Subject: Desktop tube processor for recording computers

Hello,

We sell studio equipment to people who mix at a computer. They want real tube colour on their tracks, not a simulation. Please design a desktop tube audio processor: the computer sends it four channels over USB, each passes through real tubes, and all four come back, at 24 bit and 96 kHz both ways.

It sits between keyboard and monitor, so at most 225 mm wide, 150 mm deep and 75 mm high, and under 1.3 kg. Eight parameters must be adjustable by hand at once, with at least 15 mm of finger room between controls. Users must read each parameter's name and value on the unit, and settings must stay put with the power off. The tubes should be seen glowing from the chair.

Use the common 12AX7 type (nine pins on an 11.9 mm circle, up to 22.2 mm across and 56 mm long with pins, heater 6.3 V, 0.3 A). Owners must be able to change them with one screwdriver. We ship with tubes fitted; allow for 50 g shocks.

Power comes from our certified 12 V, 2 A adapter with a 5.5 x 2.1 mm plug, centre positive. The USB-C cable's plug body is 12.35 x 6.5 mm.

It runs ten hours a day indoors, up to 30 °C. Nothing the user touches may pass 55 °C. It must take a 50 N finger press anywhere on top and a 150 N palm in the middle. EN IEC 62368-1 applies, and a minute after switch-off nothing inside may exceed 60 V.

We expect 2,500 a year. Build cost should stay under €180, and tooling under €40,000 in all.

We solder, assemble and test here. Nearby we have the usual subcontractors: moulders, machinists, platers, sheet-metal shops, foundries, extruders, printers, painters, cutters and board houses.

Regards,
Product management

## Design

**What the brief fixes**

- Four heaters take 4 x 6.3 V x 0.3 A = 7.6 W. With the electronics I budget 12 W, half of what the adapter gives.
- Audio needs 4 channels x 24 bit x 96 kHz x 2 directions = 18.4 Mbit/s. That is above full-speed USB's 12 Mbit/s, so the controller must be a high-speed one.
- Load cases: 50 N finger, 150 N palm, 50 g in the parcel.

**Fitting four tubes under a low deck**

1. **One twin triode per channel, lying flat, pins to the rear.** Upright, the feet (5), room under the board (8), board (1.6), socket (8), tube (49), an air gap (2) and the deck (3) make 76.6 mm before any knob. End to end across the case, four tubes with sockets need 4 x 57 = 228 mm, over the 225 allowed. Side by side and pointing forward, they need a case only 48 mm high.

2. **An upright tube board on a rear flange.** The sockets face forward from it, at 18 and 47.5 mm each side of the middle. The closest tubes are 7.3 mm apart. Above them 3.6 mm remain to the lowest part of the roof, and 7.8 mm below to the main board.

3. **A bracket at the domes.** Socket springs alone should not have to hold tubes in a parcel. A 1.5 mm steel bracket presses a silicone grommet on each dome. Tubes, grommets and bracket weigh about 82 g, so 50 g gives 40 N. At 18.9 mm above three feet, whose slots leave 6.4 mm of width, that is about 105 MPa if they share equally, against the 140 MPa DC01 is sure to bear. But the web bends more easily than the feet, so the middle one can take up to two thirds, about 210 MPa. The feet must therefore grow from 10 to 14 mm wide, which brings it to about 130 MPa. Slotted feet follow tubes up to 2.5 mm shorter or 0.5 mm longer. Shielding cans would hide the glow.

**Eight settings that can be read and felt**

4. **Potentiometers, not encoders.** They keep their position without power and have end stops, over 300 degrees. A multiplexer reads all eight.

5. **Two rows of four.** Pitches of 43.5 and 33 mm leave 29.5 and 19 mm between 14 mm knobs. One row of eight would leave each dial 8 mm of a 66 mm screen; two rows give it a field of 16 x 13 mm.

6. **A 2.8 inch bar display behind the tubes' grille**, with dials in the same layout as the knobs. Lamps round the knobs could show values but not names.

7. **A full-width smoked acrylic lens, 2 mm thick**, on 0.5 mm foam tape. Over the tape's 27 mm window, 50 N bends it 0.18 x 50 x 27² / (3000 x 2³) = 0.27 mm, and the screen lies 0.7 mm below. At 1.5 mm thick it would bend 0.65 mm and all but touch.

**One stiff shell that breathes**

8. **A die-cast aluminium housing.** Its deck is 3 mm thick and spans about 195 x 120 mm. The palm bends a plain plate of that size 0.2 mm. In ABS it would be about 6 mm, into the tubes. Zinc would take the roughly 140 cm³ casting from 0.4 to 0.9 kg and the unit past 1.3 kg. Milling from solid turns nine tenths of a 3.5 kg block into chips, which the cost aim rules out at 2,500 a year. A folded steel lid would need extra pieces for the display's pocket and the lens ledge.

9. **Strength at the grille.** The plain deck sees about 17 MPa under a 60 mm palm. The grille band is 2.2 mm thick and its webs keep 40 % of the width: 17 x (3/2.2)² / 0.4 = 79 MPa, about half the alloy's yield. The slots' notches and the slanted webs' twist come on top and are still to be worked out.

10. **Air from base to grille.** Nineteen 24 x 3 mm slots in the base open 1,330 mm². Four slots in the main board lie under the tubes, and 78 slanted 6 x 2.5 mm slots above them open 1,065 mm². The slots are too narrow for a finger. Even without this flow, 12 W over 0.056 m² of case at 10 W/m²K is a mean rise of 21 K.

11. **Amber lamps under the tubes**, because heaters glow only faintly.

**High voltage in a 12 V box**

12. **A step-up converter makes about 110 V for the plates.** It sits in a front corner, away from the sockets. A polycarbonate film covers the steel below it. The feedback divider also drains the supply.

**Making: tooling money goes into one piece**

| Piece | Process | What it asks of the shape |
|---|---|---|
| Housing, A380 | die-cast, openings milled, bosses tapped, powder coated | 2.5 mm walls, 1.5 degrees of draft or more; rear notches open downward, so the die needs no slides |
| Base, DC01 | turret punched, one bend, zinc plated | few punch shapes, relief notches at the bend, 4 mm webs between vents |
| Tube retainer, DC01 | laser cut, feet bent in one stroke, zinc plated | a flat outline with three equal feet |
| Lens | laser cut | flat, rounded corners |
| Tapes, insulator | steel-rule die | plain outlines; the lens tape's window is the size of the display tape |
| Knob, 6061 | turned, index milled, cross hole tapped, anodised | round body, plain bore |
| Boards, FR4 | etched, drilled, machine-placed | leaded parts soldered afterwards |

Bought: tubes, ceramic sockets, potentiometers, display, rocker switch, grommets, M3 standoffs and screws, feet. One M3 x 6 screw serves all 20 places in the case and boards; the knobs take M3 x 5 set screws.

**Assembly: tubes before the lid**

1. Press 15 standoffs into the base; stick on the insulator and feet.
2. Lower the main board, slide it back under the flange's standoffs, and drive six screws.
3. Snap in the switch. Screw the tube board to the flange, plug in its harness, then push in the tubes.
4. Snap the grommets into the retainer, press it against the domes and drive its three screws.
5. Tape the display into the housing's pocket. Fit the control board from below with eight bush nuts and one screw. Plug in the flat cables and try the display.
6. Tape the lens against its ledge.
7. Connect the housing, lower it and drive four screws from below.
8. Push the knobs home on their shafts and tighten their set screws.

**Check against the brief**

- Size: met, 202.5 x 135 x 67 mm over feet and knobs, within 225 x 150 x 75. Mass: met, 1.1 of 1.3 kg.
- Finger room: met, 19 mm at the closest for 15 asked. Names and values on the unit: the screen shows them; how well they read in 16 x 13 mm is to be tested. Settings kept without power: met.
- Four channels at 24 bit, 96 kHz: to be tested.
- Glow seen from the chair: to be tested; the grille lies over the tubes.
- Tube fit and change: met. The drawn tube is 22.2 x 55.5 mm and the slots allow 0.5 more. Four case screws and three retainer screws, one driver.
- USB plug: met, the opening is 14 x 8 mm. Adapter: met in use, 12 of 24 W; cold heaters draw several times their 7.6 W, so their supply must limit the starting current.
- 50 g shock: to be tested once the retainer's feet are widened; only the retainer and the display's tape (4.4 N on 18 cm²) are calculated.
- 55 °C: to be tested. The mean is 51 °C in a 30 °C room, but the deck over the tubes will be hotter. Its peak must be worked out; past 55 °C, the vents must grow.
- 50 N finger: to be tested on the lens and the knobs. A knob passes the press to its potentiometer, whose maker must state the push it bears. I estimate a margin of only 1.2 to 1.3 on acrylic's stress for lasting loads. A press is brief, so I keep 2 mm. At a rear corner, the press and the unit's weight can put 61 N on one foot, so each is rated for 7 kg (69 N); feet for 4 kg (39 N) would miss it. If the stronger feet's rubber is harder, the unit may slide more easily.
- 150 N palm: not shown yet. The grille's webs need the fuller sum, and a thicker band if it fails; the palm also lands on two knobs, whose potentiometers must then bear up to 75 N each. The feet hold: with the unit's weight each rear foot carries 161 x 56/103 / 2 = 44 N, against its rating of 69 N. Feet for 4 kg would miss this too.
- 60 V after a minute: to be tested; estimated at 13 s.
- EN IEC 62368-1: to be tested.
- Build cost and tooling: not costed; quotes are needed before release. A die without slides, stock punches, flat cut pieces and one common screw serve them.

Other trade-offs: the grommets touch the domes on purpose, so the tubes have no free space there. The plate supply may lie anywhere from about 105 to 114.5 V, harmless to the tubes. Crosstalk between the worst two channels is estimated at -52 dB at 10 kHz, to be measured.

design.py (build123d, millimetres) builds the pieces and their assembly, and ends with product, the parts list, where each made piece names the folder of its shop programs. Its other words: bodies: what moves as one, the first standing still; joins: how the copies of a body hold; joints: a tree, each at 0 in the pose drawn; holds_by: the pair that keeps a setting, or hand, or load; cables: drawn only; order: each copy with the way it comes from, and how far; show: about six seconds of the product at work; yearly: how many are made in a year; spec: the ratings, loads, sizes and flows of such a product.

FILE: design.py
"""Desktop four-tube USB audio processor."""
from math import copysign, cos, radians, sin, tan

from build123d import *


# Housing. Heights count from its rim, which is level with the underside of the base.
WIDTH, DEPTH = 200, 124  # the top face
HEIGHT = 48
FRONT_SLOPE = 10
SIDE_DRAFT, REAR_DRAFT, POCKET_DRAFT = 1.5, 3, 5
WALL, ROOF, INNER_R = 2.5, 3, 1
CORNER_R, EDGE_R = 1.5, 0.4
BAND_FRONT, BAND_REAR, BAND_DROP = 6.5, 29, 0.8  # sunk band of the grille
SLOT_L, SLOT_W, SLOT_ANGLE = 6, 2.5, 45
SLOT_COLUMNS, SLOT_ROWS, SLOT_PITCH_X, SLOT_PITCH_Y = 26, 3, 5.85, 6
GRILLE_Y = (BAND_FRONT + BAND_REAR) / 2
KNOB_PITCH_X, KNOB_PITCH_Y, KNOBS_Y = 43.5, 33, -29.5
KNOBS = [((i - 1.5) * KNOB_PITCH_X, KNOBS_Y + j * KNOB_PITCH_Y / 2) for j in (1, -1) for i in range(4)]
RECESS_D, RECESS_DEPTH = 17, 1
BUSH_HOLE = 7.5  # for an M7 x 0.75 bush, with play for eight on one board
LEDGE_W, LEDGE_H = 1.5, 1.5  # the lens is laid against it
BOSS_D, BOSS_X, BOSS_YS = 6.5, 94, (-50, 46)
BOSSES = [(s * BOSS_X, y) for s in (-1, 1) for y in BOSS_YS]
TAP_DRILL, TAP_DEPTH, DRILL_DEPTH = 2.5, 6, 8  # M3
POWER_X, USB_X = -78, 78
NOTCH_W, NOTCH_R, NOTCHES = 18, 2, ((POWER_X, 41), (USB_X, 18))  # rear openings: place, height

# Lens and display
LENS_W, LENS_T = DEPTH / 2 - BAND_REAR, 2
LENS_Y = BAND_REAR + LENS_W / 2
TAPE_T, TAPE_INSET, WINDOW = 0.5, 0.4, (68, 27)  # a frame that carries the lens and seals on the display's rim
SCREEN_L, SCREEN_W = 66, 26
DISPLAY_L, DISPLAY_W, DISPLAY_T, SCREEN_T, SCREEN_SUNK = 75, 28, 2.5, 1, 0.2
DISPLAY_X = 1.5  # the module is longer at the end with its driver and tail
POCKET_PLAY, POCKET_FLOOR = 0.6, 1.8  # the pocket locates the display, flush with the deck
POCKET_L, POCKET_W, POCKET_DEPTH = DISPLAY_L + 2 * POCKET_PLAY, DISPLAY_W + 2 * POCKET_PLAY, DISPLAY_T + TAPE_T
TAIL_X, TAIL_W, CHANNEL_DEPTH = 66, 15, 1.2  # the 11 wide tail runs under the lens to a deburred slot beyond the tube board

# Knob
KNOB_D, KNOB_H, KNOB_CHAMFER, KNOB_BREAK = 14, 14, 0.5, 0.2
KNOB_BORE, NUT_ROOM_D, NUT_ROOM_DEPTH = 6.1, 12.2, 3  # for a 6 mm shaft
INDEX_L, INDEX_W, INDEX_DEPTH, INDEX_R = 2.5, 1.2, 0.5, 5
SET_SCREW_Z, SET_SCREW_L = 8.5, 5  # M3, opposite the index, bearing on the shaft's flat
SWEEP = 300
KNOB_POSE = SWEEP / 2 - 180

# 9 mm potentiometer: M7 x 0.75 bush, 6 mm D shaft
POT_W, POT_L, POT_H, BUSH_D, BUSH_L = 9.5, 10.6, 10, 7, 5
SHAFT_D, SHAFT_L, SHAFT_FLAT, FLAT_L, SHAFT_ROOT = 6, 15, 4.5, 7, 2
POT_PINS, POT_LUGS = [(k * 2.5, -7.5) for k in (-1, 0, 1)], [(-4.8, 0), (4.8, 0)]
POT_PIN_HOLE, POT_LUG_SLOT, LEAD_L = 1.1, (1.3, 2.2), 3.5
NUT_AF, NUT_H = 10, 2
KNOB_BORE_DEPTH = SHAFT_L - ROOF  # pushed home on the shaft's end, the knob's rim is level with the deck and clear of its recess

# Base, with the rear flange that carries the switch and the tube board
FOOT_D, FOOT_H, FEET = 16, 5, [(x, y) for x in (-80, 80) for y in (-56, 47)]
SHEET, BEND_R = 1.5, 1.5
BASE_W, BASE_FRONT, BASE_REAR = 196, -67, 61
FLANGE_W, FLANGE_H, FLANGE_Y = 180, 42, 59  # FLANGE_Y is its outer face
RELIEF_W, RELIEF_Y = 3, 54
VENT_L, VENT_W, VENT_PITCH, VENTS, VENT_Y = 24, 3, 7, 19, 6
SCREW_HOLE, STANDOFF_D, STANDOFF_L = 3.6, 4.2, 8  # M3 screws and clinch standoffs
DC_HOLE, DC_AXIS = 11, 6.5  # for a 5.5 x 2.1 barrel plug
USB_OPENING, USB_R, USB_AXIS = (14, 8), 1, 1.6  # clears a USB-C plug's 12.35 x 6.5 overmould, even a square one
SWITCH_CUT, SWITCH_Z, ROCKER_TILT, ROCKER_PIVOT = (8.5, 13.5), 31, 11, 0.75  # 15 x 10.5 snap-in rocker
INSULATOR_L, INSULATOR_W, INSULATOR_T, INSULATOR_AT, INSULATOR_HOLE = 76, 40, 0.5, (-48, -37), 8

# Tubes, on the B9A noval base: nine 1.02 pins on an 11.9 circle, 36 degrees apart
TUBE_XS = (-47.5, -18, 18, 47.5)
TUBE_Z = 28.5
TUBE_D, TUBE_H, GLASS, TUBE_SHOULDER, TIP_D = 22.2, 49, 1, 43, 4
PIN_D, PIN_L, PIN_CIRCLE, PIN_STEP = 1.02, 6.5, 11.9, 36
MICA_ZS, PLATE_X = (14, 31), 4
SOCKET_D, SOCKET_H, LEG_CIRCLE, LEG_HOLE = 22, 8, 20, 1.6  # deeper than the longest pin, 7.14

# Tube retainer: a bracket whose silicone grommets press on the tubes' domes
RETAINER_Y, RETAINER_W, RETAINER_CORNER = -3, 22, 12  # RETAINER_Y is its rear face
TAB_W, TAB_L, TAB_Y, TAB_SLOT, TAB_SHIFT = 10, 17, -13, 6.6, 1  # feet, screwed at TAB_Y and slotted to follow shorter tubes
GROMMET_D, GROMMET_HOLE, GROMMET_BORE, GROMMET_LIP = 21, 16, 12, 2

# Boards
PCB, PCB_R, PCB_HOLE = 1.6, 2, 3.4
MAIN_L, MAIN_W = 174, 114
MAIN_XS = (-66, 0, 66)
MAIN_HOLES = [(x, y) for y in (-48, 45, TAB_Y) for x in MAIN_XS]
AIR_L, AIR_W = 16, 8  # air slot under each tube
CONTROL_L, CONTROL_W, CONTROL_Y = MAIN_L, 48, -33
ARM_X, ARM_REAR, ARM_SCREW = TAIL_X + 2, 55.5, (79, 29)  # the control board's arm, which reaches the display's tail
RISER_L, RISER_W, RISER_SLOPE = 130, 27, 80  # the upright tube board, narrower at the top to let the tail pass
RISER_HOLES = [(s * (TUBE_XS[2] + TUBE_XS[3]) / 2, y) for s in (-1, 1) for y in (-7.5, 7.5)]  # its standoffs stay 6 from the flange's edge
RISER_HOLES += [(s * 60, -9.5) for s in (-1, 1)]  # beyond the outer sockets
MAIN_TOP = STANDOFF_L + PCB
POT_Z = HEIGHT - ROOF - POT_H
TAPPED = [*[(x, y, SHEET) for x, y in BOSSES], (*ARM_SCREW, POT_Z)]
HARNESS_AT, SWITCH_PLUG_AT, FLEX_X, TAIL_PLUG_X = (0, 24), (POWER_X, 22), 79, 74.5  # connectors

UP = (Align.CENTER, Align.CENTER, Align.MIN)
DOWN = (Align.CENTER, Align.CENTER, Align.MAX)


def run(angle, rise=HEIGHT):
    return rise * tan(radians(angle))


def noval(circle):
    """Pins 1 to 9 seen from the tube's top, with the gap toward -y."""
    return [(circle / 2 * sin(radians(k * PIN_STEP)), -circle / 2 * cos(radians(k * PIN_STEP))) for k in range(1, 10)]


def drafted_block(inset, top):
    """The case's tapered block, set in from its outer faces."""
    x, y, drop = WIDTH / 2 - inset, DEPTH / 2 - inset, HEIGHT - top
    with BuildPart() as block:
        with BuildSketch(Plane.YZ):
            Polygon((-y - run(FRONT_SLOPE), 0), (y + run(REAR_DRAFT), 0), (y + run(REAR_DRAFT, drop), top), (-y - run(FRONT_SLOPE, drop), top), align=None)
        extrude(amount=WIDTH, both=True)
        with BuildSketch(Plane.XZ):
            Trapezoid(2 * (x + run(SIDE_DRAFT)), top, 90 - SIDE_DRAFT, align=(Align.CENTER, Align.MIN))
        extrude(amount=DEPTH, both=True, mode=Mode.INTERSECT)
        fillet(block.edges().group_by(Axis.Z)[1], CORNER_R)
    return block.part


def housing_outside():
    """What the die's cavity forms."""
    with BuildPart() as outside:
        add(drafted_block(0, HEIGHT))
        fillet(outside.edges().group_by(Axis.Z)[-1], EDGE_R)
        with BuildSketch(Plane.YZ):
            with Locations((GRILLE_Y, HEIGHT)):
                Trapezoid(BAND_REAR - BAND_FRONT, BAND_DROP, 45, rotation=180, align=(Align.CENTER, Align.MIN))
        extrude(amount=WIDTH, both=True, mode=Mode.SUBTRACT)
        with BuildSketch(Plane.YZ) as ledge:
            with Locations((BAND_REAR, HEIGHT)):
                Trapezoid(LEDGE_W, LEDGE_H, 90 - POCKET_DRAFT, align=(Align.MAX, Align.MIN))
            with Locations((BAND_REAR - LEDGE_W, HEIGHT)):  # its foot runs out into the band
                Polygon((0, 0), (-BAND_DROP, -BAND_DROP), (2 * LEDGE_W, -BAND_DROP), (2 * LEDGE_W, 0), align=None)
            fillet(ledge.vertices().group_by(Axis.Y)[1].sort_by(Axis.X)[:2], INNER_R / 2)
        extrude(amount=WIDTH / 2 - CORNER_R, both=True)
        draft(outside.faces().filter_by(Axis.X), Plane.XY.offset(HEIGHT), POCKET_DRAFT)
        for x, length, width, depth in ((TAIL_X / 2, TAIL_X + 2 * SLOT_W, TAIL_W + SLOT_W, CHANNEL_DEPTH), (DISPLAY_X, POCKET_L, POCKET_W, POCKET_DEPTH)):
            with BuildSketch(Plane.XY.offset(HEIGHT)):
                with Locations((x, LENS_Y)):
                    RectangleRounded(length, width, INNER_R)
            extrude(amount=-depth, taper=POCKET_DRAFT, mode=Mode.SUBTRACT)
            fillet(outside.edges(Select.LAST).group_by(Axis.Z)[0], INNER_R / 2)
    return outside.part


def housing_inside():
    """What the die's core forms: the room, less the screw bosses and the pad under the display, and the rear openings."""
    under = HEIGHT - ROOF
    with BuildPart() as room:
        with BuildSketch(Plane.XY.offset(SHEET)) as plan:
            Rectangle(WIDTH - 2 * WALL + 2 * run(SIDE_DRAFT, HEIGHT - SHEET), 2 * DEPTH)
            with Locations(*[(x + copysign(BOSS_D, x), y) for x, y in BOSSES]):
                SlotCenterToCenter(2 * BOSS_D, BOSS_D, mode=Mode.SUBTRACT)
            fillet([v for v in plan.vertices() if abs(v.X) > BOSS_X + 1 and abs(v.Y) < DEPTH], WALL)
        extrude(amount=under - SHEET, taper=SIDE_DRAFT)
        Box(2 * WIDTH, 2 * DEPTH, SHEET, align=UP)
        add(drafted_block(WALL, under), mode=Mode.INTERSECT)
        with Locations((*ARM_SCREW, POT_Z)):
            Cone(BOSS_D / 2, BOSS_D / 2 + run(REAR_DRAFT, POT_H), POT_H, align=UP, mode=Mode.SUBTRACT)
        fillet(room.edges().group_by(Axis.Z)[-1], INNER_R)
        with BuildSketch(Plane.XY.offset(under)):
            with Locations((DISPLAY_X, DEPTH / 2)):
                RectangleRounded(POCKET_L + 2 * ROOF, DEPTH - 2 * LENS_Y + POCKET_W + 2 * ROOF, 2 * WALL)
        extrude(amount=ROOF - POCKET_DEPTH - POCKET_FLOOR, taper=60, mode=Mode.SUBTRACT)
        fillet(room.edges(Select.LAST).filter_by(Axis.X).sort_by(Axis.Y)[-1], INNER_R)
        with BuildSketch(Plane.XZ.offset(-FLANGE_Y)) as notches:
            for x, height in NOTCHES:
                with Locations((x, 0)):
                    Trapezoid(NOTCH_W + 2 * run(SIDE_DRAFT, height), height, 90 - SIDE_DRAFT, align=(Align.CENTER, Align.MIN))
            fillet([v for v in notches.vertices() if v.Y > 0], NOTCH_R)
        extrude(amount=-4 * WALL)
    return room.part


def make_housing():
    outside, inside = housing_outside(), housing_inside()
    with BuildPart() as housing:
        add(outside)
        add(inside, mode=Mode.SUBTRACT)
        with Locations(*[(x, y, HEIGHT) for x, y in KNOBS]):
            CounterBoreHole(BUSH_HOLE / 2, RECESS_D / 2, RECESS_DEPTH, 2 * ROOF)
        with BuildSketch(Plane.XY.offset(HEIGHT)):
            with Locations((0, GRILLE_Y)), GridLocations(SLOT_PITCH_X, SLOT_PITCH_Y, SLOT_COLUMNS, SLOT_ROWS):
                SlotOverall(SLOT_L, SLOT_W, rotation=SLOT_ANGLE)
            with Locations((TAIL_X, LENS_Y)):
                SlotOverall(TAIL_W, SLOT_W, rotation=90)
        extrude(amount=-2 * ROOF, mode=Mode.SUBTRACT)
        with Locations(*TAPPED):
            Cylinder(1.5, TAP_DEPTH, align=UP, mode=Mode.SUBTRACT)
            Cylinder(TAP_DRILL / 2, DRILL_DEPTH, align=UP, mode=Mode.SUBTRACT)
    return housing.part


def make_base():
    root, bend = FLANGE_Y - SHEET - BEND_R, SHEET + BEND_R
    with BuildPart() as base:
        with BuildSketch():
            with Locations((0, BASE_FRONT)):
                Rectangle(BASE_W, BASE_REAR - BASE_FRONT, align=(Align.CENTER, Align.MIN))
            with Locations((0, RELIEF_Y)):
                Rectangle(FLANGE_W + 2 * RELIEF_W, DEPTH, align=(Align.CENTER, Align.MIN), mode=Mode.SUBTRACT)
                Rectangle(FLANGE_W, root - RELIEF_Y, align=(Align.CENTER, Align.MIN))
            with Locations((0, VENT_Y)), GridLocations(VENT_PITCH, 0, VENTS, 1):
                SlotOverall(VENT_L, VENT_W, rotation=90, mode=Mode.SUBTRACT)
            with Locations(*BOSSES):
                Circle(SCREW_HOLE / 2, mode=Mode.SUBTRACT)
            with Locations(*MAIN_HOLES):
                Circle(STANDOFF_D / 2, mode=Mode.SUBTRACT)
        extrude(amount=SHEET)
        with BuildSketch(Plane.YZ):  # the rear flange
            with Locations((root, bend)):
                Circle(bend)
                Circle(BEND_R, mode=Mode.SUBTRACT)
                Rectangle(bend, bend, align=(Align.MIN, Align.MAX), mode=Mode.INTERSECT)
            with Locations((FLANGE_Y, bend)):
                Rectangle(SHEET, FLANGE_H - bend, align=(Align.MAX, Align.MIN))
        extrude(amount=FLANGE_W / 2, both=True)
        with BuildSketch(Plane.XZ.offset(-FLANGE_Y)):
            with Locations((POWER_X, MAIN_TOP + DC_AXIS)):
                Circle(DC_HOLE / 2)
            with Locations((POWER_X, SWITCH_Z)):
                Rectangle(*SWITCH_CUT)
            with Locations((USB_X, MAIN_TOP + USB_AXIS)):
                RectangleRounded(*USB_OPENING, USB_R)
            with Locations((0, TUBE_Z)), Locations(*RISER_HOLES):
                Circle(STANDOFF_D / 2)
        extrude(amount=SHEET, mode=Mode.SUBTRACT)
    return base.part


def retainer_web(reach):
    """The retainer's upright face about the tubes' axes, with legs that reach so far below them."""
    with BuildSketch() as web:
        Rectangle(2 * MAIN_XS[-1] + TAB_W, RETAINER_W)
        chamfer(web.vertices().group_by(Axis.Y)[-1], RETAINER_CORNER)
        with Locations(*[(x, -RETAINER_W / 2) for x in MAIN_XS]):
            Rectangle(TAB_W, reach - RETAINER_W / 2, align=(Align.CENTER, Align.MAX))
        fillet([v for v in web.vertices() if v.Y > -reach + BEND_R], BEND_R)
        with Locations(*[(x, 0) for x in TUBE_XS]):
            Circle(GROMMET_HOLE / 2, mode=Mode.SUBTRACT)
    return web.sketch


def make_tube_retainer():
    drop, bend = TUBE_Z - MAIN_TOP, SHEET + BEND_R
    with BuildPart() as retainer:
        extrude(retainer_web(drop - bend), SHEET)
        with BuildSketch(*[Plane.YZ.offset(x) for x in MAIN_XS]):  # the feet
            with Locations((bend - drop, bend)):
                Circle(bend)
                Circle(BEND_R, mode=Mode.SUBTRACT)
                Rectangle(bend, bend, align=Align.MAX, mode=Mode.INTERSECT)
            with Locations((-drop, bend)):
                Rectangle(SHEET, TAB_L - bend, align=Align.MIN)
        extrude(amount=TAB_W / 2, both=True)
        with BuildSketch(Plane.XZ.offset(drop)):
            with Locations(*[(x, RETAINER_Y - TAB_Y + TAB_SHIFT) for x in MAIN_XS]):
                SlotOverall(TAB_SLOT, SCREW_HOLE, rotation=90)
        extrude(amount=-SHEET, mode=Mode.SUBTRACT)
    return retainer.part


def plate(length, width, radius, thickness):
    with BuildPart() as flat:
        with BuildSketch():
            RectangleRounded(length, width, radius)
        extrude(amount=thickness)
    return flat.part


def make_lens():
    return plate(WIDTH, LENS_W, CORNER_R, LENS_T)


def make_lens_tape():
    with BuildPart() as tape:
        add(plate(WIDTH - 2 * TAPE_INSET, LENS_W - 2 * TAPE_INSET, CORNER_R, TAPE_T))
        add(make_display_tape(), mode=Mode.SUBTRACT)
    return tape.part


def make_display_tape():
    return plate(*WINDOW, INNER_R, TAPE_T)


def make_insulator():
    with BuildPart() as insulator:
        add(plate(INSULATOR_L, INSULATOR_W, PCB_R, INSULATOR_T))
        with Locations(Vector(MAIN_HOLES[0]) - Vector(INSULATOR_AT)):
            Hole(INSULATOR_HOLE / 2)
    return insulator.part


def make_knob():
    with BuildPart() as knob:
        Cylinder(KNOB_D / 2, KNOB_H, align=UP)
        chamfer(knob.edges().sort_by(Axis.Z)[-1], KNOB_CHAMFER)
        chamfer(knob.edges().sort_by(Axis.Z)[0], KNOB_BREAK)
        Cylinder(NUT_ROOM_D / 2, NUT_ROOM_DEPTH, align=UP, mode=Mode.SUBTRACT)
        Cylinder(KNOB_BORE / 2, KNOB_BORE_DEPTH, align=UP, mode=Mode.SUBTRACT)
        with Locations(Pos(Z=SET_SCREW_Z) * Rot(-90, 0, 0)):
            Cylinder(1.5, KNOB_D, align=UP, mode=Mode.SUBTRACT)
        with BuildSketch(Plane.XY.offset(KNOB_H)):
            with Locations((0, -INDEX_R)):
                SlotOverall(INDEX_L, INDEX_W, rotation=90)
        extrude(amount=-INDEX_DEPTH, mode=Mode.SUBTRACT)
    return knob.part


def make_main_board():
    with BuildPart() as board:
        with BuildSketch():
            RectangleRounded(MAIN_L, MAIN_W, PCB_R)
            with Locations(*MAIN_HOLES):
                Circle(PCB_HOLE / 2, mode=Mode.SUBTRACT)
            with Locations(*[(x, VENT_Y) for x in TUBE_XS]):
                SlotOverall(AIR_L, AIR_W, rotation=90, mode=Mode.SUBTRACT)
        extrude(amount=PCB)
    return board.part


def make_control_board():
    with BuildPart() as board:
        with BuildSketch() as plan:
            Rectangle(CONTROL_L, CONTROL_W)
            with Locations((ARM_X, 0)):
                Rectangle(CONTROL_L / 2 - ARM_X, ARM_REAR - CONTROL_Y, align=Align.MIN)
            fillet(plan.vertices(), PCB_R)
            with Locations((ARM_SCREW[0], ARM_SCREW[1] - CONTROL_Y)):
                Circle(PCB_HOLE / 2, mode=Mode.SUBTRACT)
            with Locations(*[(x, y - CONTROL_Y) for x, y in KNOBS]):
                with Locations(*POT_PINS):
                    Circle(POT_PIN_HOLE / 2, mode=Mode.SUBTRACT)
                with Locations(*POT_LUGS):
                    SlotOverall(*POT_LUG_SLOT[::-1], rotation=90, mode=Mode.SUBTRACT)
        extrude(amount=PCB)
    return board.part


def make_tube_board():
    with BuildPart() as board:
        with BuildSketch() as plan:
            Trapezoid(RISER_L, RISER_W, RISER_SLOPE)
            fillet(plan.vertices(), PCB_R)
            with Locations(*RISER_HOLES):
                Circle(PCB_HOLE / 2, mode=Mode.SUBTRACT)
            with Locations(*[(x, 0) for x in TUBE_XS]), Locations(*noval(LEG_CIRCLE)):
                Circle(LEG_HOLE / 2, mode=Mode.SUBTRACT)
        extrude(amount=PCB)
    return board.part



def make_tube_socket():
    with BuildPart() as socket:
        Cylinder(SOCKET_D / 2, 3, align=UP)
        Cylinder(SOCKET_D / 2 - 2, SOCKET_H, align=UP)
        with Locations(*noval(PIN_CIRCLE)):
            Hole(0.5)  # spring contacts, a little closer than the pins
        with Locations(*noval(LEG_CIRCLE)):
            Cylinder(LEG_HOLE / 2 - 0.2, LEAD_L, align=DOWN)
    return socket.part


def make_tube_glass():
    with BuildPart() as glass:
        for inset, mode in ((0, Mode.ADD), (GLASS, Mode.SUBTRACT)):
            with BuildSketch(Plane.XZ) as half:
                with Locations((0, inset)):
                    Rectangle(TUBE_D / 2 - inset, TUBE_SHOULDER - 2 * inset, align=Align.MIN)
                fillet(half.vertices().group_by(Axis.X)[-1].sort_by(Axis.Y)[-1], 7 - inset)
                fillet(half.vertices().group_by(Axis.X)[-1].sort_by(Axis.Y)[0], 2.5 - inset)
            revolve(axis=Axis.Z, mode=mode)
        with Locations((0, 0, TUBE_SHOULDER)):
            Cone(TIP_D / 2, TIP_D / 4, TUBE_H - TUBE_SHOULDER, align=UP)  # the sealed exhaust tip
        with Locations(*noval(PIN_CIRCLE)):
            Cylinder(PIN_D / 2, GLASS, align=UP, mode=Mode.SUBTRACT)
    return glass.part


def make_tube_electrodes():
    low, high = MICA_ZS
    with BuildPart() as electrodes:
        with Locations(*[(x, y, -PIN_L) for x, y in noval(PIN_CIRCLE)]):
            Cylinder(PIN_D / 2, PIN_L + low, align=UP)
        with Locations((0, 0, low), (0, 0, high)):
            Cylinder(TUBE_D / 2 - GLASS - 0.3, 0.6)  # mica discs
        with Locations((0, 0, low)), GridLocations(2 * PLATE_X, 0, 2, 1):
            Box(5, 10, high - low, align=UP)  # plates
            Cylinder(0.6, high - low + 2.5, align=UP)  # cathodes
    return electrodes.part


def make_grommet():
    with BuildPart() as grommet:
        with Locations((0, 0, -GROMMET_LIP), (0, 0, SHEET)):
            Cylinder(GROMMET_D / 2, GROMMET_LIP, align=UP)
        fillet(grommet.edges().filter_by(GeomType.CIRCLE), 0.8)
        Cylinder(GROMMET_HOLE / 2, SHEET, align=UP)
        Hole(GROMMET_BORE / 2)
    return grommet.part


def make_display():
    with BuildPart() as display:
        with Locations((DISPLAY_X, 0)):
            Box(DISPLAY_L, DISPLAY_W, DISPLAY_T, align=DOWN)
        Box(SCREEN_L, SCREEN_W, SCREEN_SUNK + SCREEN_T, align=DOWN, mode=Mode.SUBTRACT)
    return display.part


def make_display_screen():
    with BuildPart() as screen:
        Box(SCREEN_L, SCREEN_W, SCREEN_T, align=DOWN)
    return screen.part

def make_potentiometer():
    with BuildPart() as body:
        with Locations((0, -0.3)):
            add(plate(POT_W, POT_L, 0.8, POT_H))
        with Locations((0, -5.55, 5)):
            Box(POT_W - 1, 4.5, 1.6)  # the track's board
        with Locations(*[(x, y, -LEAD_L) for x, y in POT_PINS]):
            Box(0.9, 0.5, LEAD_L + 5, align=UP)
        with Locations(*[(x, y, -LEAD_L) for x, y in POT_LUGS]):
            Box(0.8, 1.8, LEAD_L + POT_H, align=UP)
        Cylinder(BUSH_D / 2, POT_H + BUSH_L, align=UP)
        with Locations((0, 0, POT_H - SHAFT_ROOT)):
            Cylinder(SHAFT_D / 2 + 0.06, SHAFT_L, align=UP, mode=Mode.SUBTRACT)
    return body.part


def make_potentiometer_shaft():
    with BuildPart() as shaft:
        with Locations((0, 0, POT_H + SHAFT_L)):
            Cylinder(SHAFT_D / 2, SHAFT_L + SHAFT_ROOT - 0.2, align=DOWN)
            chamfer(shaft.edges().sort_by(Axis.Z)[-1], 0.5)
            with Locations((0, SHAFT_FLAT)):
                Box(SHAFT_D, SHAFT_D, FLAT_L, align=DOWN, mode=Mode.SUBTRACT)
    return shaft.part


def make_potentiometer_nut():
    with BuildPart() as nut:
        with BuildSketch():
            RegularPolygon(NUT_AF / 2, 6, major_radius=False)
            Circle(BUSH_D / 2, mode=Mode.SUBTRACT)
        extrude(amount=NUT_H)
    return nut.part


def make_switch():
    wide, long = SWITCH_CUT
    with BuildPart() as switch:
        add(plate(long + 1.5, wide + 2, 1, 1.5))
        Box(long - 0.3, wide - 0.3, 10.5, align=DOWN)
        with BuildSketch(Plane.XZ):  # snap wedges
            Polygon((long / 2 - 0.2, -SHEET + 0.3), (long / 2 + 0.55, -SHEET - 0.9), (long / 2 - 0.2, -7), align=None)
            mirror(about=Plane.YZ)
        extrude(amount=1.9, both=True)
        Box(long - 2.3, wide - 1.7, 8, mode=Mode.SUBTRACT)
        with Locations((0, 0, ROCKER_PIVOT)):
            Cylinder(0.65, wide - 0.8, rotation=(90, 0, 0), mode=Mode.SUBTRACT)
        with Locations((0, 0, -10.5), (5, 0, -10.5)):
            Box(0.8, 2.8, 6, align=DOWN)  # push-on tabs
    return switch.part


def make_switch_rocker():
    wide, long = SWITCH_CUT
    r = long / 2 - 1.3
    with BuildPart() as rocker:
        with BuildSketch(Plane.XZ):
            Circle(r)
            Polygon((0, 1), (-r, 1 + run(ROCKER_TILT, r)), (-r, -2), (r, -2), (r, 1 + run(ROCKER_TILT, r)), align=None, mode=Mode.INTERSECT)
        extrude(amount=wide / 2 - 1, both=True)
        Cylinder(0.6, wide - 0.9, rotation=(90, 0, 0))
    return rocker.part


def make_standoff():
    with BuildPart() as standoff:
        Cylinder(STANDOFF_D / 2, STANDOFF_L, align=UP)
        Hole(1.5)
    return standoff.part


def make_screw():
    """ISO 7045 M3 x 6"""
    with BuildPart() as screw:
        Cylinder(2.8, 2.4, align=UP)
        fillet(screw.edges().sort_by(Axis.Z)[-1], 1.3)
        Cylinder(1.5, 6, align=DOWN)
        with Locations((0, 0, 2.4)), PolarLocations(0, 2, angular_range=180):
            Box(2.8, 0.6, 1.4, align=DOWN, mode=Mode.SUBTRACT)
    return screw.part


def make_set_screw():
    """ISO 4026 M3 x 5"""
    with BuildPart() as screw:
        Cylinder(1.5, SET_SCREW_L, align=DOWN)
        chamfer(screw.edges().sort_by(Axis.Z)[0], 0.4)
        with BuildSketch():
            RegularPolygon(0.75, 6, major_radius=False)
        extrude(amount=-2, mode=Mode.SUBTRACT)
    return screw.part


def make_foot():
    with BuildPart() as foot:
        Cone(FOOT_D / 2 - 1.1, FOOT_D / 2, FOOT_H, align=DOWN)
        fillet(foot.edges().sort_by(Axis.Z)[0], 1.5)
    return foot.part


def level(z, x=0, y=0):
    """A place at a height above the rim."""
    return Pos(x, y, FOOT_H + z)


def point(x, y, z):
    return [x, y, FOOT_H + z]


if __name__ == "__main__":
    flange = level(TUBE_Z, 0, FLANGE_Y) * Rot(90, 0, 0)  # z runs forward from the flange's outer face
    riser = flange * Pos(0, 0, STANDOFF_L)
    sockets = [riser * Pos(x, 0, PCB) for x in TUBE_XS]
    tubes = [place * Pos(0, 0, SOCKET_H) for place in sockets]
    pots = [level(POT_Z, x, y) for x, y in KNOBS]
    knobs = [level(HEIGHT, x, y) * Rot(0, 0, KNOB_POSE) for x, y in KNOBS]
    switch = level(SWITCH_Z, POWER_X, FLANGE_Y) * Rot(-90, 0, 0) * Rot(0, 0, -90)
    retainer = level(TUBE_Z, 0, RETAINER_Y) * Rot(90, 0, 0)
    window = level(HEIGHT, 0, LENS_Y)
    knob, set_screw, socket = make_knob(), make_set_screw(), make_tube_socket()
    glass, electrodes = make_tube_glass(), make_tube_electrodes()
    pot, shaft, nut = make_potentiometer(), make_potentiometer_shaft(), make_potentiometer_nut()
    standoff, screw, foot, grommet = make_standoff(), make_screw(), make_foot(), make_grommet()
    assembly = Compound(children=[
        level(0) * make_base(),  # Base-1
        level(0) * make_housing(),  # Housing-1
        window * Pos(0, 0, TAPE_T) * make_lens(),  # Lens-1
        window * make_lens_tape(),  # Lens tape-1
        window * Pos(0, 0, -POCKET_DEPTH) * make_display_tape(),  # Display tape-1
        window * make_display(),  # Display-1
        window * Pos(0, 0, -SCREEN_SUNK) * make_display_screen(),  # Display screen-1
        *[place * knob for place in knobs],  # Knob
        *[place * Pos(0, SHAFT_FLAT - SHAFT_D / 2 + SET_SCREW_L, SET_SCREW_Z) * Rot(-90, 0, 0) * set_screw for place in knobs],  # Set screw
        *[place * pot for place in pots],  # Potentiometer
        *[place * Rot(0, 0, KNOB_POSE) * shaft for place in pots],  # Potentiometer shaft
        *[level(HEIGHT - RECESS_DEPTH, x, y) * nut for x, y in KNOBS],  # Potentiometer nut
        level(POT_Z - PCB, 0, CONTROL_Y) * make_control_board(),  # Control board-1
        level(STANDOFF_L) * make_main_board(),  # Main board-1
        riser * make_tube_board(),  # Tube board-1
        *[place * socket for place in sockets],  # Tube socket
        *[place * glass for place in tubes],  # Tube
        *[place * electrodes for place in tubes],  # Tube electrodes
        retainer * make_tube_retainer(),  # Tube retainer-1
        *[retainer * Pos(x, 0) * grommet for x in TUBE_XS],  # Grommet
        switch * make_switch(),  # Power switch-1
        switch * Pos(0, 0, ROCKER_PIVOT) * Rot(0, ROCKER_TILT, 0) * make_switch_rocker(),  # Power switch rocker-1
        level(SHEET, *INSULATOR_AT) * make_insulator(),  # Insulator-1
        *[level(0, x, y) * standoff for x, y in MAIN_HOLES],  # Standoff
        *[flange * Pos(x, y) * standoff for x, y in RISER_HOLES],  # Standoff
        *[level(MAIN_TOP + (SHEET if y == TAB_Y else 0), x, y) * screw for x, y in MAIN_HOLES],  # Screw
        *[riser * Pos(x, y, PCB) * screw for x, y in RISER_HOLES],  # Screw
        *[level(0, x, y) * Rot(180, 0, 0) * screw for x, y in BOSSES],  # Screw
        level(POT_Z - PCB, *ARM_SCREW) * Rot(180, 0, 0) * screw,  # Screw-20
        *[level(0, x, y) * foot for x, y in FEET],  # Foot
    ])


def copies(name, last, first=1):
    return [f"{name}-{k}" for k in range(first, last + 1)]


POT = "PCB potentiometer 9 mm, 10k linear, M7 bush, D shaft 15"
TUBE = "12AX7 twin triode vacuum tube, B9A base, heater 6.3 V 0.3 A"
DISPLAY = "2.8 inch bar TFT display with LED backlight, SPI, 3.3 V 0.3 W, straight 10-way tail 50 long"
SWITCH = "snap-in mini rocker switch, on-off, 3 A, for a 13.5 x 8.5 opening"
ABOVE, BELOW, AHEAD, BEHIND, LEFT, RIGHT = [0, 0, 1], [0, 0, -1], [0, -1, 0], [0, 1, 0], [-1, 0, 0], [1, 0, 0]
EIGHT, FOUR = range(1, 9), range(1, 5)
RISER_FACE, UNDER_CONTROL = FLANGE_Y - STANDOFF_L - PCB, POT_Z - PCB

product = {
    "name": "Desktop four-tube USB audio processor",
    "yearly": 2500,
    "pieces": {
        "Housing": {"folder": "housing", "material": "aluminium A380", "finish": "#222222 matt paint"},  # textured powder coat
        "Base": {"folder": "base", "material": "steel DC01", "finish": "black zinc steel"},
        "Lens": {"folder": "lens", "material": "acrylic", "finish": "#0a0a0c clear"},
        "Lens tape": {"folder": "lens_tape", "material": "foam", "finish": "black foam"},  # acrylic foam, adhesive on both faces
        "Display tape": {"folder": "display_tape", "material": "foam", "finish": "black foam"},  # the same foam
        "Tube retainer": {"folder": "tube_retainer", "material": "steel DC01", "finish": "black zinc steel"},
        "Insulator": {"folder": "insulator", "material": "PC V0", "finish": "black plastic"},
        "Knob": {"folder": "knob", "material": "aluminium 6061-T6", "finish": "#262626 anodised"},
        # The boards' finish is their solder mask. Jack, USB socket and lamps are soldered parts of the main board
        "Main board": {"folder": "main_board", "material": "FR4", "finish": "black plastic"},
        "Tube board": {"folder": "tube_board", "material": "FR4", "finish": "black plastic"},
        "Control board": {"folder": "control_board", "material": "FR4", "finish": "black plastic"},
        "Display": {"bought": DISPLAY, "material": "PC", "finish": "black plastic", "grams": 6},
        "Display screen": {"bought": DISPLAY, "material": "glass", "finish": "#203c78 plastic", "grams": 3},
        "Tube": {"bought": TUBE, "material": "glass", "finish": "#ff5a10 clear", "grams": 7},
        "Tube electrodes": {"bought": TUBE, "material": "nickel", "finish": "#ff6418 paint", "grams": 4},
        "Tube socket": {"bought": "B9A noval ceramic tube socket for boards, 9 spring contacts", "material": "ceramic", "finish": "white ceramic", "grams": 6},
        "Grommet": {"bought": "silicone grommet for a 16 mm hole, 16 x 12, 1.5 mm panel, 200 C", "material": "silicone", "finish": "black rubber", "grams": 1.4},
        "Potentiometer": {"bought": POT, "material": "zinc steel", "finish": "zinc steel", "grams": 3.4,
                          "threads": [{"male": True, "d": BUSH_D, "pitch": 0.75, "from": [0, 0, POT_H + 0.5], "to": [0, 0, POT_H + BUSH_L]}]},
        "Potentiometer shaft": {"bought": POT, "material": "aluminium", "finish": "aluminium", "grams": 1.1},
        # The nut comes with its potentiometer, but is listed apart because it goes on later
        "Potentiometer nut": {"bought": "thin panel nut M7x0.75, hexagon 10, 2 thick, brass", "material": "nickel brass", "finish": "nickel", "grams": 0.7,
                              "threads": [{"male": False, "d": BUSH_D, "pitch": 0.75, "from": [0, 0, 0], "to": [0, 0, NUT_H]}]},
        "Power switch": {"bought": SWITCH, "material": "pa66", "finish": "black plastic", "grams": 1.4},
        "Power switch rocker": {"bought": SWITCH, "material": "pa66", "finish": "black plastic", "grams": 0.5},
        "Standoff": {"bought": "STANDOFF M3x8"},
        "Screw": {"bought": "ISO7045 M3x6"},
        "Set screw": {"bought": "ISO4026 M3x5", "finish": "blackened steel"},  # fitted with threadlocker, like the potentiometers' nuts
        "Foot": {"bought": "self-adhesive rubber foot 16 x 5, 7 kg", "material": "polyurethane", "finish": "black rubber", "grams": 0.9},
    },
    "bodies": {"case": ["Base-1"], "rocker": ["Power switch rocker-1"],
               **{f"knob {k}": [f"Knob-{k}", f"Set screw-{k}", f"Potentiometer shaft-{k}"] for k in EIGHT}},
    "joins": [
        *[[c, "Base-1", "press"] for c in copies("Standoff", 15)],
        *[[c, "Base-1", "glue"] for c in ["Insulator-1", *copies("Foot", 4)]],
        *[["Lens tape-1", other, "glue"] for other in ("Housing-1", "Lens-1")],
        *[["Display tape-1", other, "glue"] for other in ("Housing-1", "Display-1")],
        *[[c, "Tube retainer-1", "snap"] for c in copies("Grommet", 4)],
        ["Power switch-1", "Base-1", "snap"],
        *[[f"Tube socket-{k}", "Tube board-1", "solder"] for k in FOUR],
        *[[f"Tube electrodes-{k}", f"Tube socket-{k}", "press"] for k in FOUR],  # spring contacts grip the pins, and let go by hand
        *[[f"Potentiometer-{k}", "Control board-1", "solder"] for k in EIGHT],
    ],
    "joints": [
        *[{"name": f"turn {k}", "type": "hinge", "on": "case", "moves": f"knob {k}", "at": point(x, y, HEIGHT), "axis": BELOW, "range": [0, SWEEP],
           "holds_by": [f"Potentiometer shaft-{k}", f"Potentiometer-{k}"]} for k, (x, y) in enumerate(KNOBS, 1)],
        {"name": "power", "type": "hinge", "on": "case", "moves": "rocker", "at": point(POWER_X, FLANGE_Y + ROCKER_PIVOT, SWITCH_Z), "axis": [1, 0, 0],
         "range": [-2 * ROCKER_TILT, 0], "holds_by": ["Power switch rocker-1", "Power switch-1"]},  # 0 is on
    ],
    "cables": [
        *[{"d": 1.4, "finish": "red plastic", "through": [  # switch leads
            ["case", point(POWER_X, FLANGE_Y - 16.5, SWITCH_Z + tab), AHEAD], ["case", point(POWER_X, SWITCH_PLUG_AT[1] + pin, MAIN_TOP + 7), BELOW]]}
          for tab, pin in ((0, 1.25), (5, -1.25))],
        {"d": 5, "finish": "black plastic", "through": [  # tube harness, plugged in before the tubes
            ["case", point(0, RISER_FACE - 6, TUBE_Z), AHEAD], ["case", point(*HARNESS_AT, MAIN_TOP + 6), BELOW]]},
        {"d": 1.5, "finish": "white plastic", "through": [  # 14 ways, 120 long, contacts on one face; both sockets face inward, so it folds away from the rim
            ["case", point(x, KNOBS_Y, z), way] for x, z, way in (
                (FLEX_X - 4, UNDER_CONTROL - 1.2, LEFT), (36, 30, LEFT), (26, 22, BELOW), (36, 14, RIGHT), (FLEX_X - 4, MAIN_TOP + 1.2, RIGHT))]},
        {"d": 0.8, "finish": "brown plastic", "through": [  # the display's tail, which bends in one plane only
            ["case", point(x, LENS_Y, z), way] for x, z, way in (
                (DISPLAY_X + DISPLAY_L / 2, HEIGHT - CHANNEL_DEPTH / 2, RIGHT), (TAIL_X - 1.5, HEIGHT - CHANNEL_DEPTH / 2, RIGHT),
                (TAIL_X, HEIGHT - 2, BELOW), (TAIL_X, POT_Z, BELOW), (TAIL_PLUG_X - 4, UNDER_CONTROL - 1.2, RIGHT))]},
    ],
    "order": [
        {"put": ["Base-1"]},
        {"put": copies("Standoff", 9), "from": BELOW, "travel": 12},
        {"put": copies("Standoff", 15, 10), "from": BEHIND, "travel": 12},
        {"put": ["Insulator-1"], "from": ABOVE, "travel": 50},
        {"put": copies("Foot", 4), "from": BELOW, "travel": 10},
        {"put": ["Main board-1"], "path": [[0, -10, 0], [0, 0, 50]]},
        {"put": copies("Screw", 6), "from": ABOVE, "travel": 40},
        {"put": ["Power switch-1", "Power switch rocker-1"], "from": BEHIND, "travel": 25},
        {"group": "riser", "steps": [{"put": ["Tube board-1"]}, {"put": copies("Tube socket", 4), "from": AHEAD, "travel": 15}]},
        {"put": ["@riser"], "path": [[0, -10, 0], [0, 0, 40]]},
        {"put": copies("Screw", 15, 10), "from": AHEAD, "travel": 30},
        *[{"put": [f"Tube-{k}", f"Tube electrodes-{k}"], "path": [[0, -10, 0], [0, 0, 40]]} for k in FOUR],
        {"group": "retainer", "steps": [{"put": ["Tube retainer-1"]}, {"put": copies("Grommet", 4), "from": AHEAD, "travel": 10}]},
        {"put": ["@retainer"], "path": [[0, -8, 0], [0, 0, 40]]},  # pressed against the tubes while it is screwed down
        {"put": copies("Screw", 9, 7), "from": ABOVE, "travel": 40},
        {"group": "controls", "steps": [
            {"put": ["Control board-1"]},
            *[{"put": [f"Potentiometer-{k}", f"Potentiometer shaft-{k}"], "from": ABOVE, "travel": 10} for k in EIGHT]]},
        {"group": "window", "steps": [{"put": ["Lens-1"]}, {"put": ["Lens tape-1"], "from": BELOW, "travel": 10}]},
        {"group": "top", "steps": [
            {"put": ["Housing-1"]},
            {"put": ["Display tape-1"], "from": ABOVE, "travel": 10},
            {"put": ["Display-1", "Display screen-1"], "from": ABOVE, "travel": 10},
            {"put": ["@controls"], "from": BELOW, "travel": 65},
            {"put": copies("Potentiometer nut", 8), "from": ABOVE, "travel": 20},
            {"put": ["Screw-20"], "from": BELOW, "travel": 40},  # then both flat cables are plugged in from below, and the display is tried
            {"put": ["@window"], "from": ABOVE, "travel": 15}]},  # against the ledge, its ends flush with the sides
        {"put": ["@top"], "from": ABOVE, "travel": 50},
        {"put": copies("Screw", 19, 16), "from": BELOW, "travel": 15},
        {"put": copies("Knob", 8), "from": ABOVE, "travel": 20},
        {"put": copies("Set screw", 8), "from": [-sin(radians(KNOB_POSE)), cos(radians(KNOB_POSE)), 0], "travel": 8},
    ],
    "show": [
        {"light": True, "seconds": 1},
        {"move": {"turn 1": 200, "turn 5": 270}, "seconds": 1.3},
        {"move": {"turn 2": 210, "turn 6": 120}, "seconds": 1.3},
        {"move": {"turn 3": 130, "turn 7": 160}, "seconds": 1.2},
        {"move": {"turn 4": 170, "turn 8": SWEEP}, "seconds": 1.2},
    ],
    # An outside 12 V 2 A adapter feeds it and is not drawn. "hot" is the tubes' glass; the cathodes inside run red hot
    "spec": {"volts": 12, "watts": 12, "size": [202.5, 135, 67], "grams": 1100, "hot": dict.fromkeys(copies("Tube", 4), 90),
             "loads": [{"on": "Lens-1", "newtons": 50, "way": BELOW, "at": point(0, LENS_Y, HEIGHT + TAPE_T + LENS_T)},  # a finger
                       {"on": "Housing-1", "newtons": 150, "way": BELOW, "at": point(0, 0, HEIGHT)}]},  # a leaning hand
}
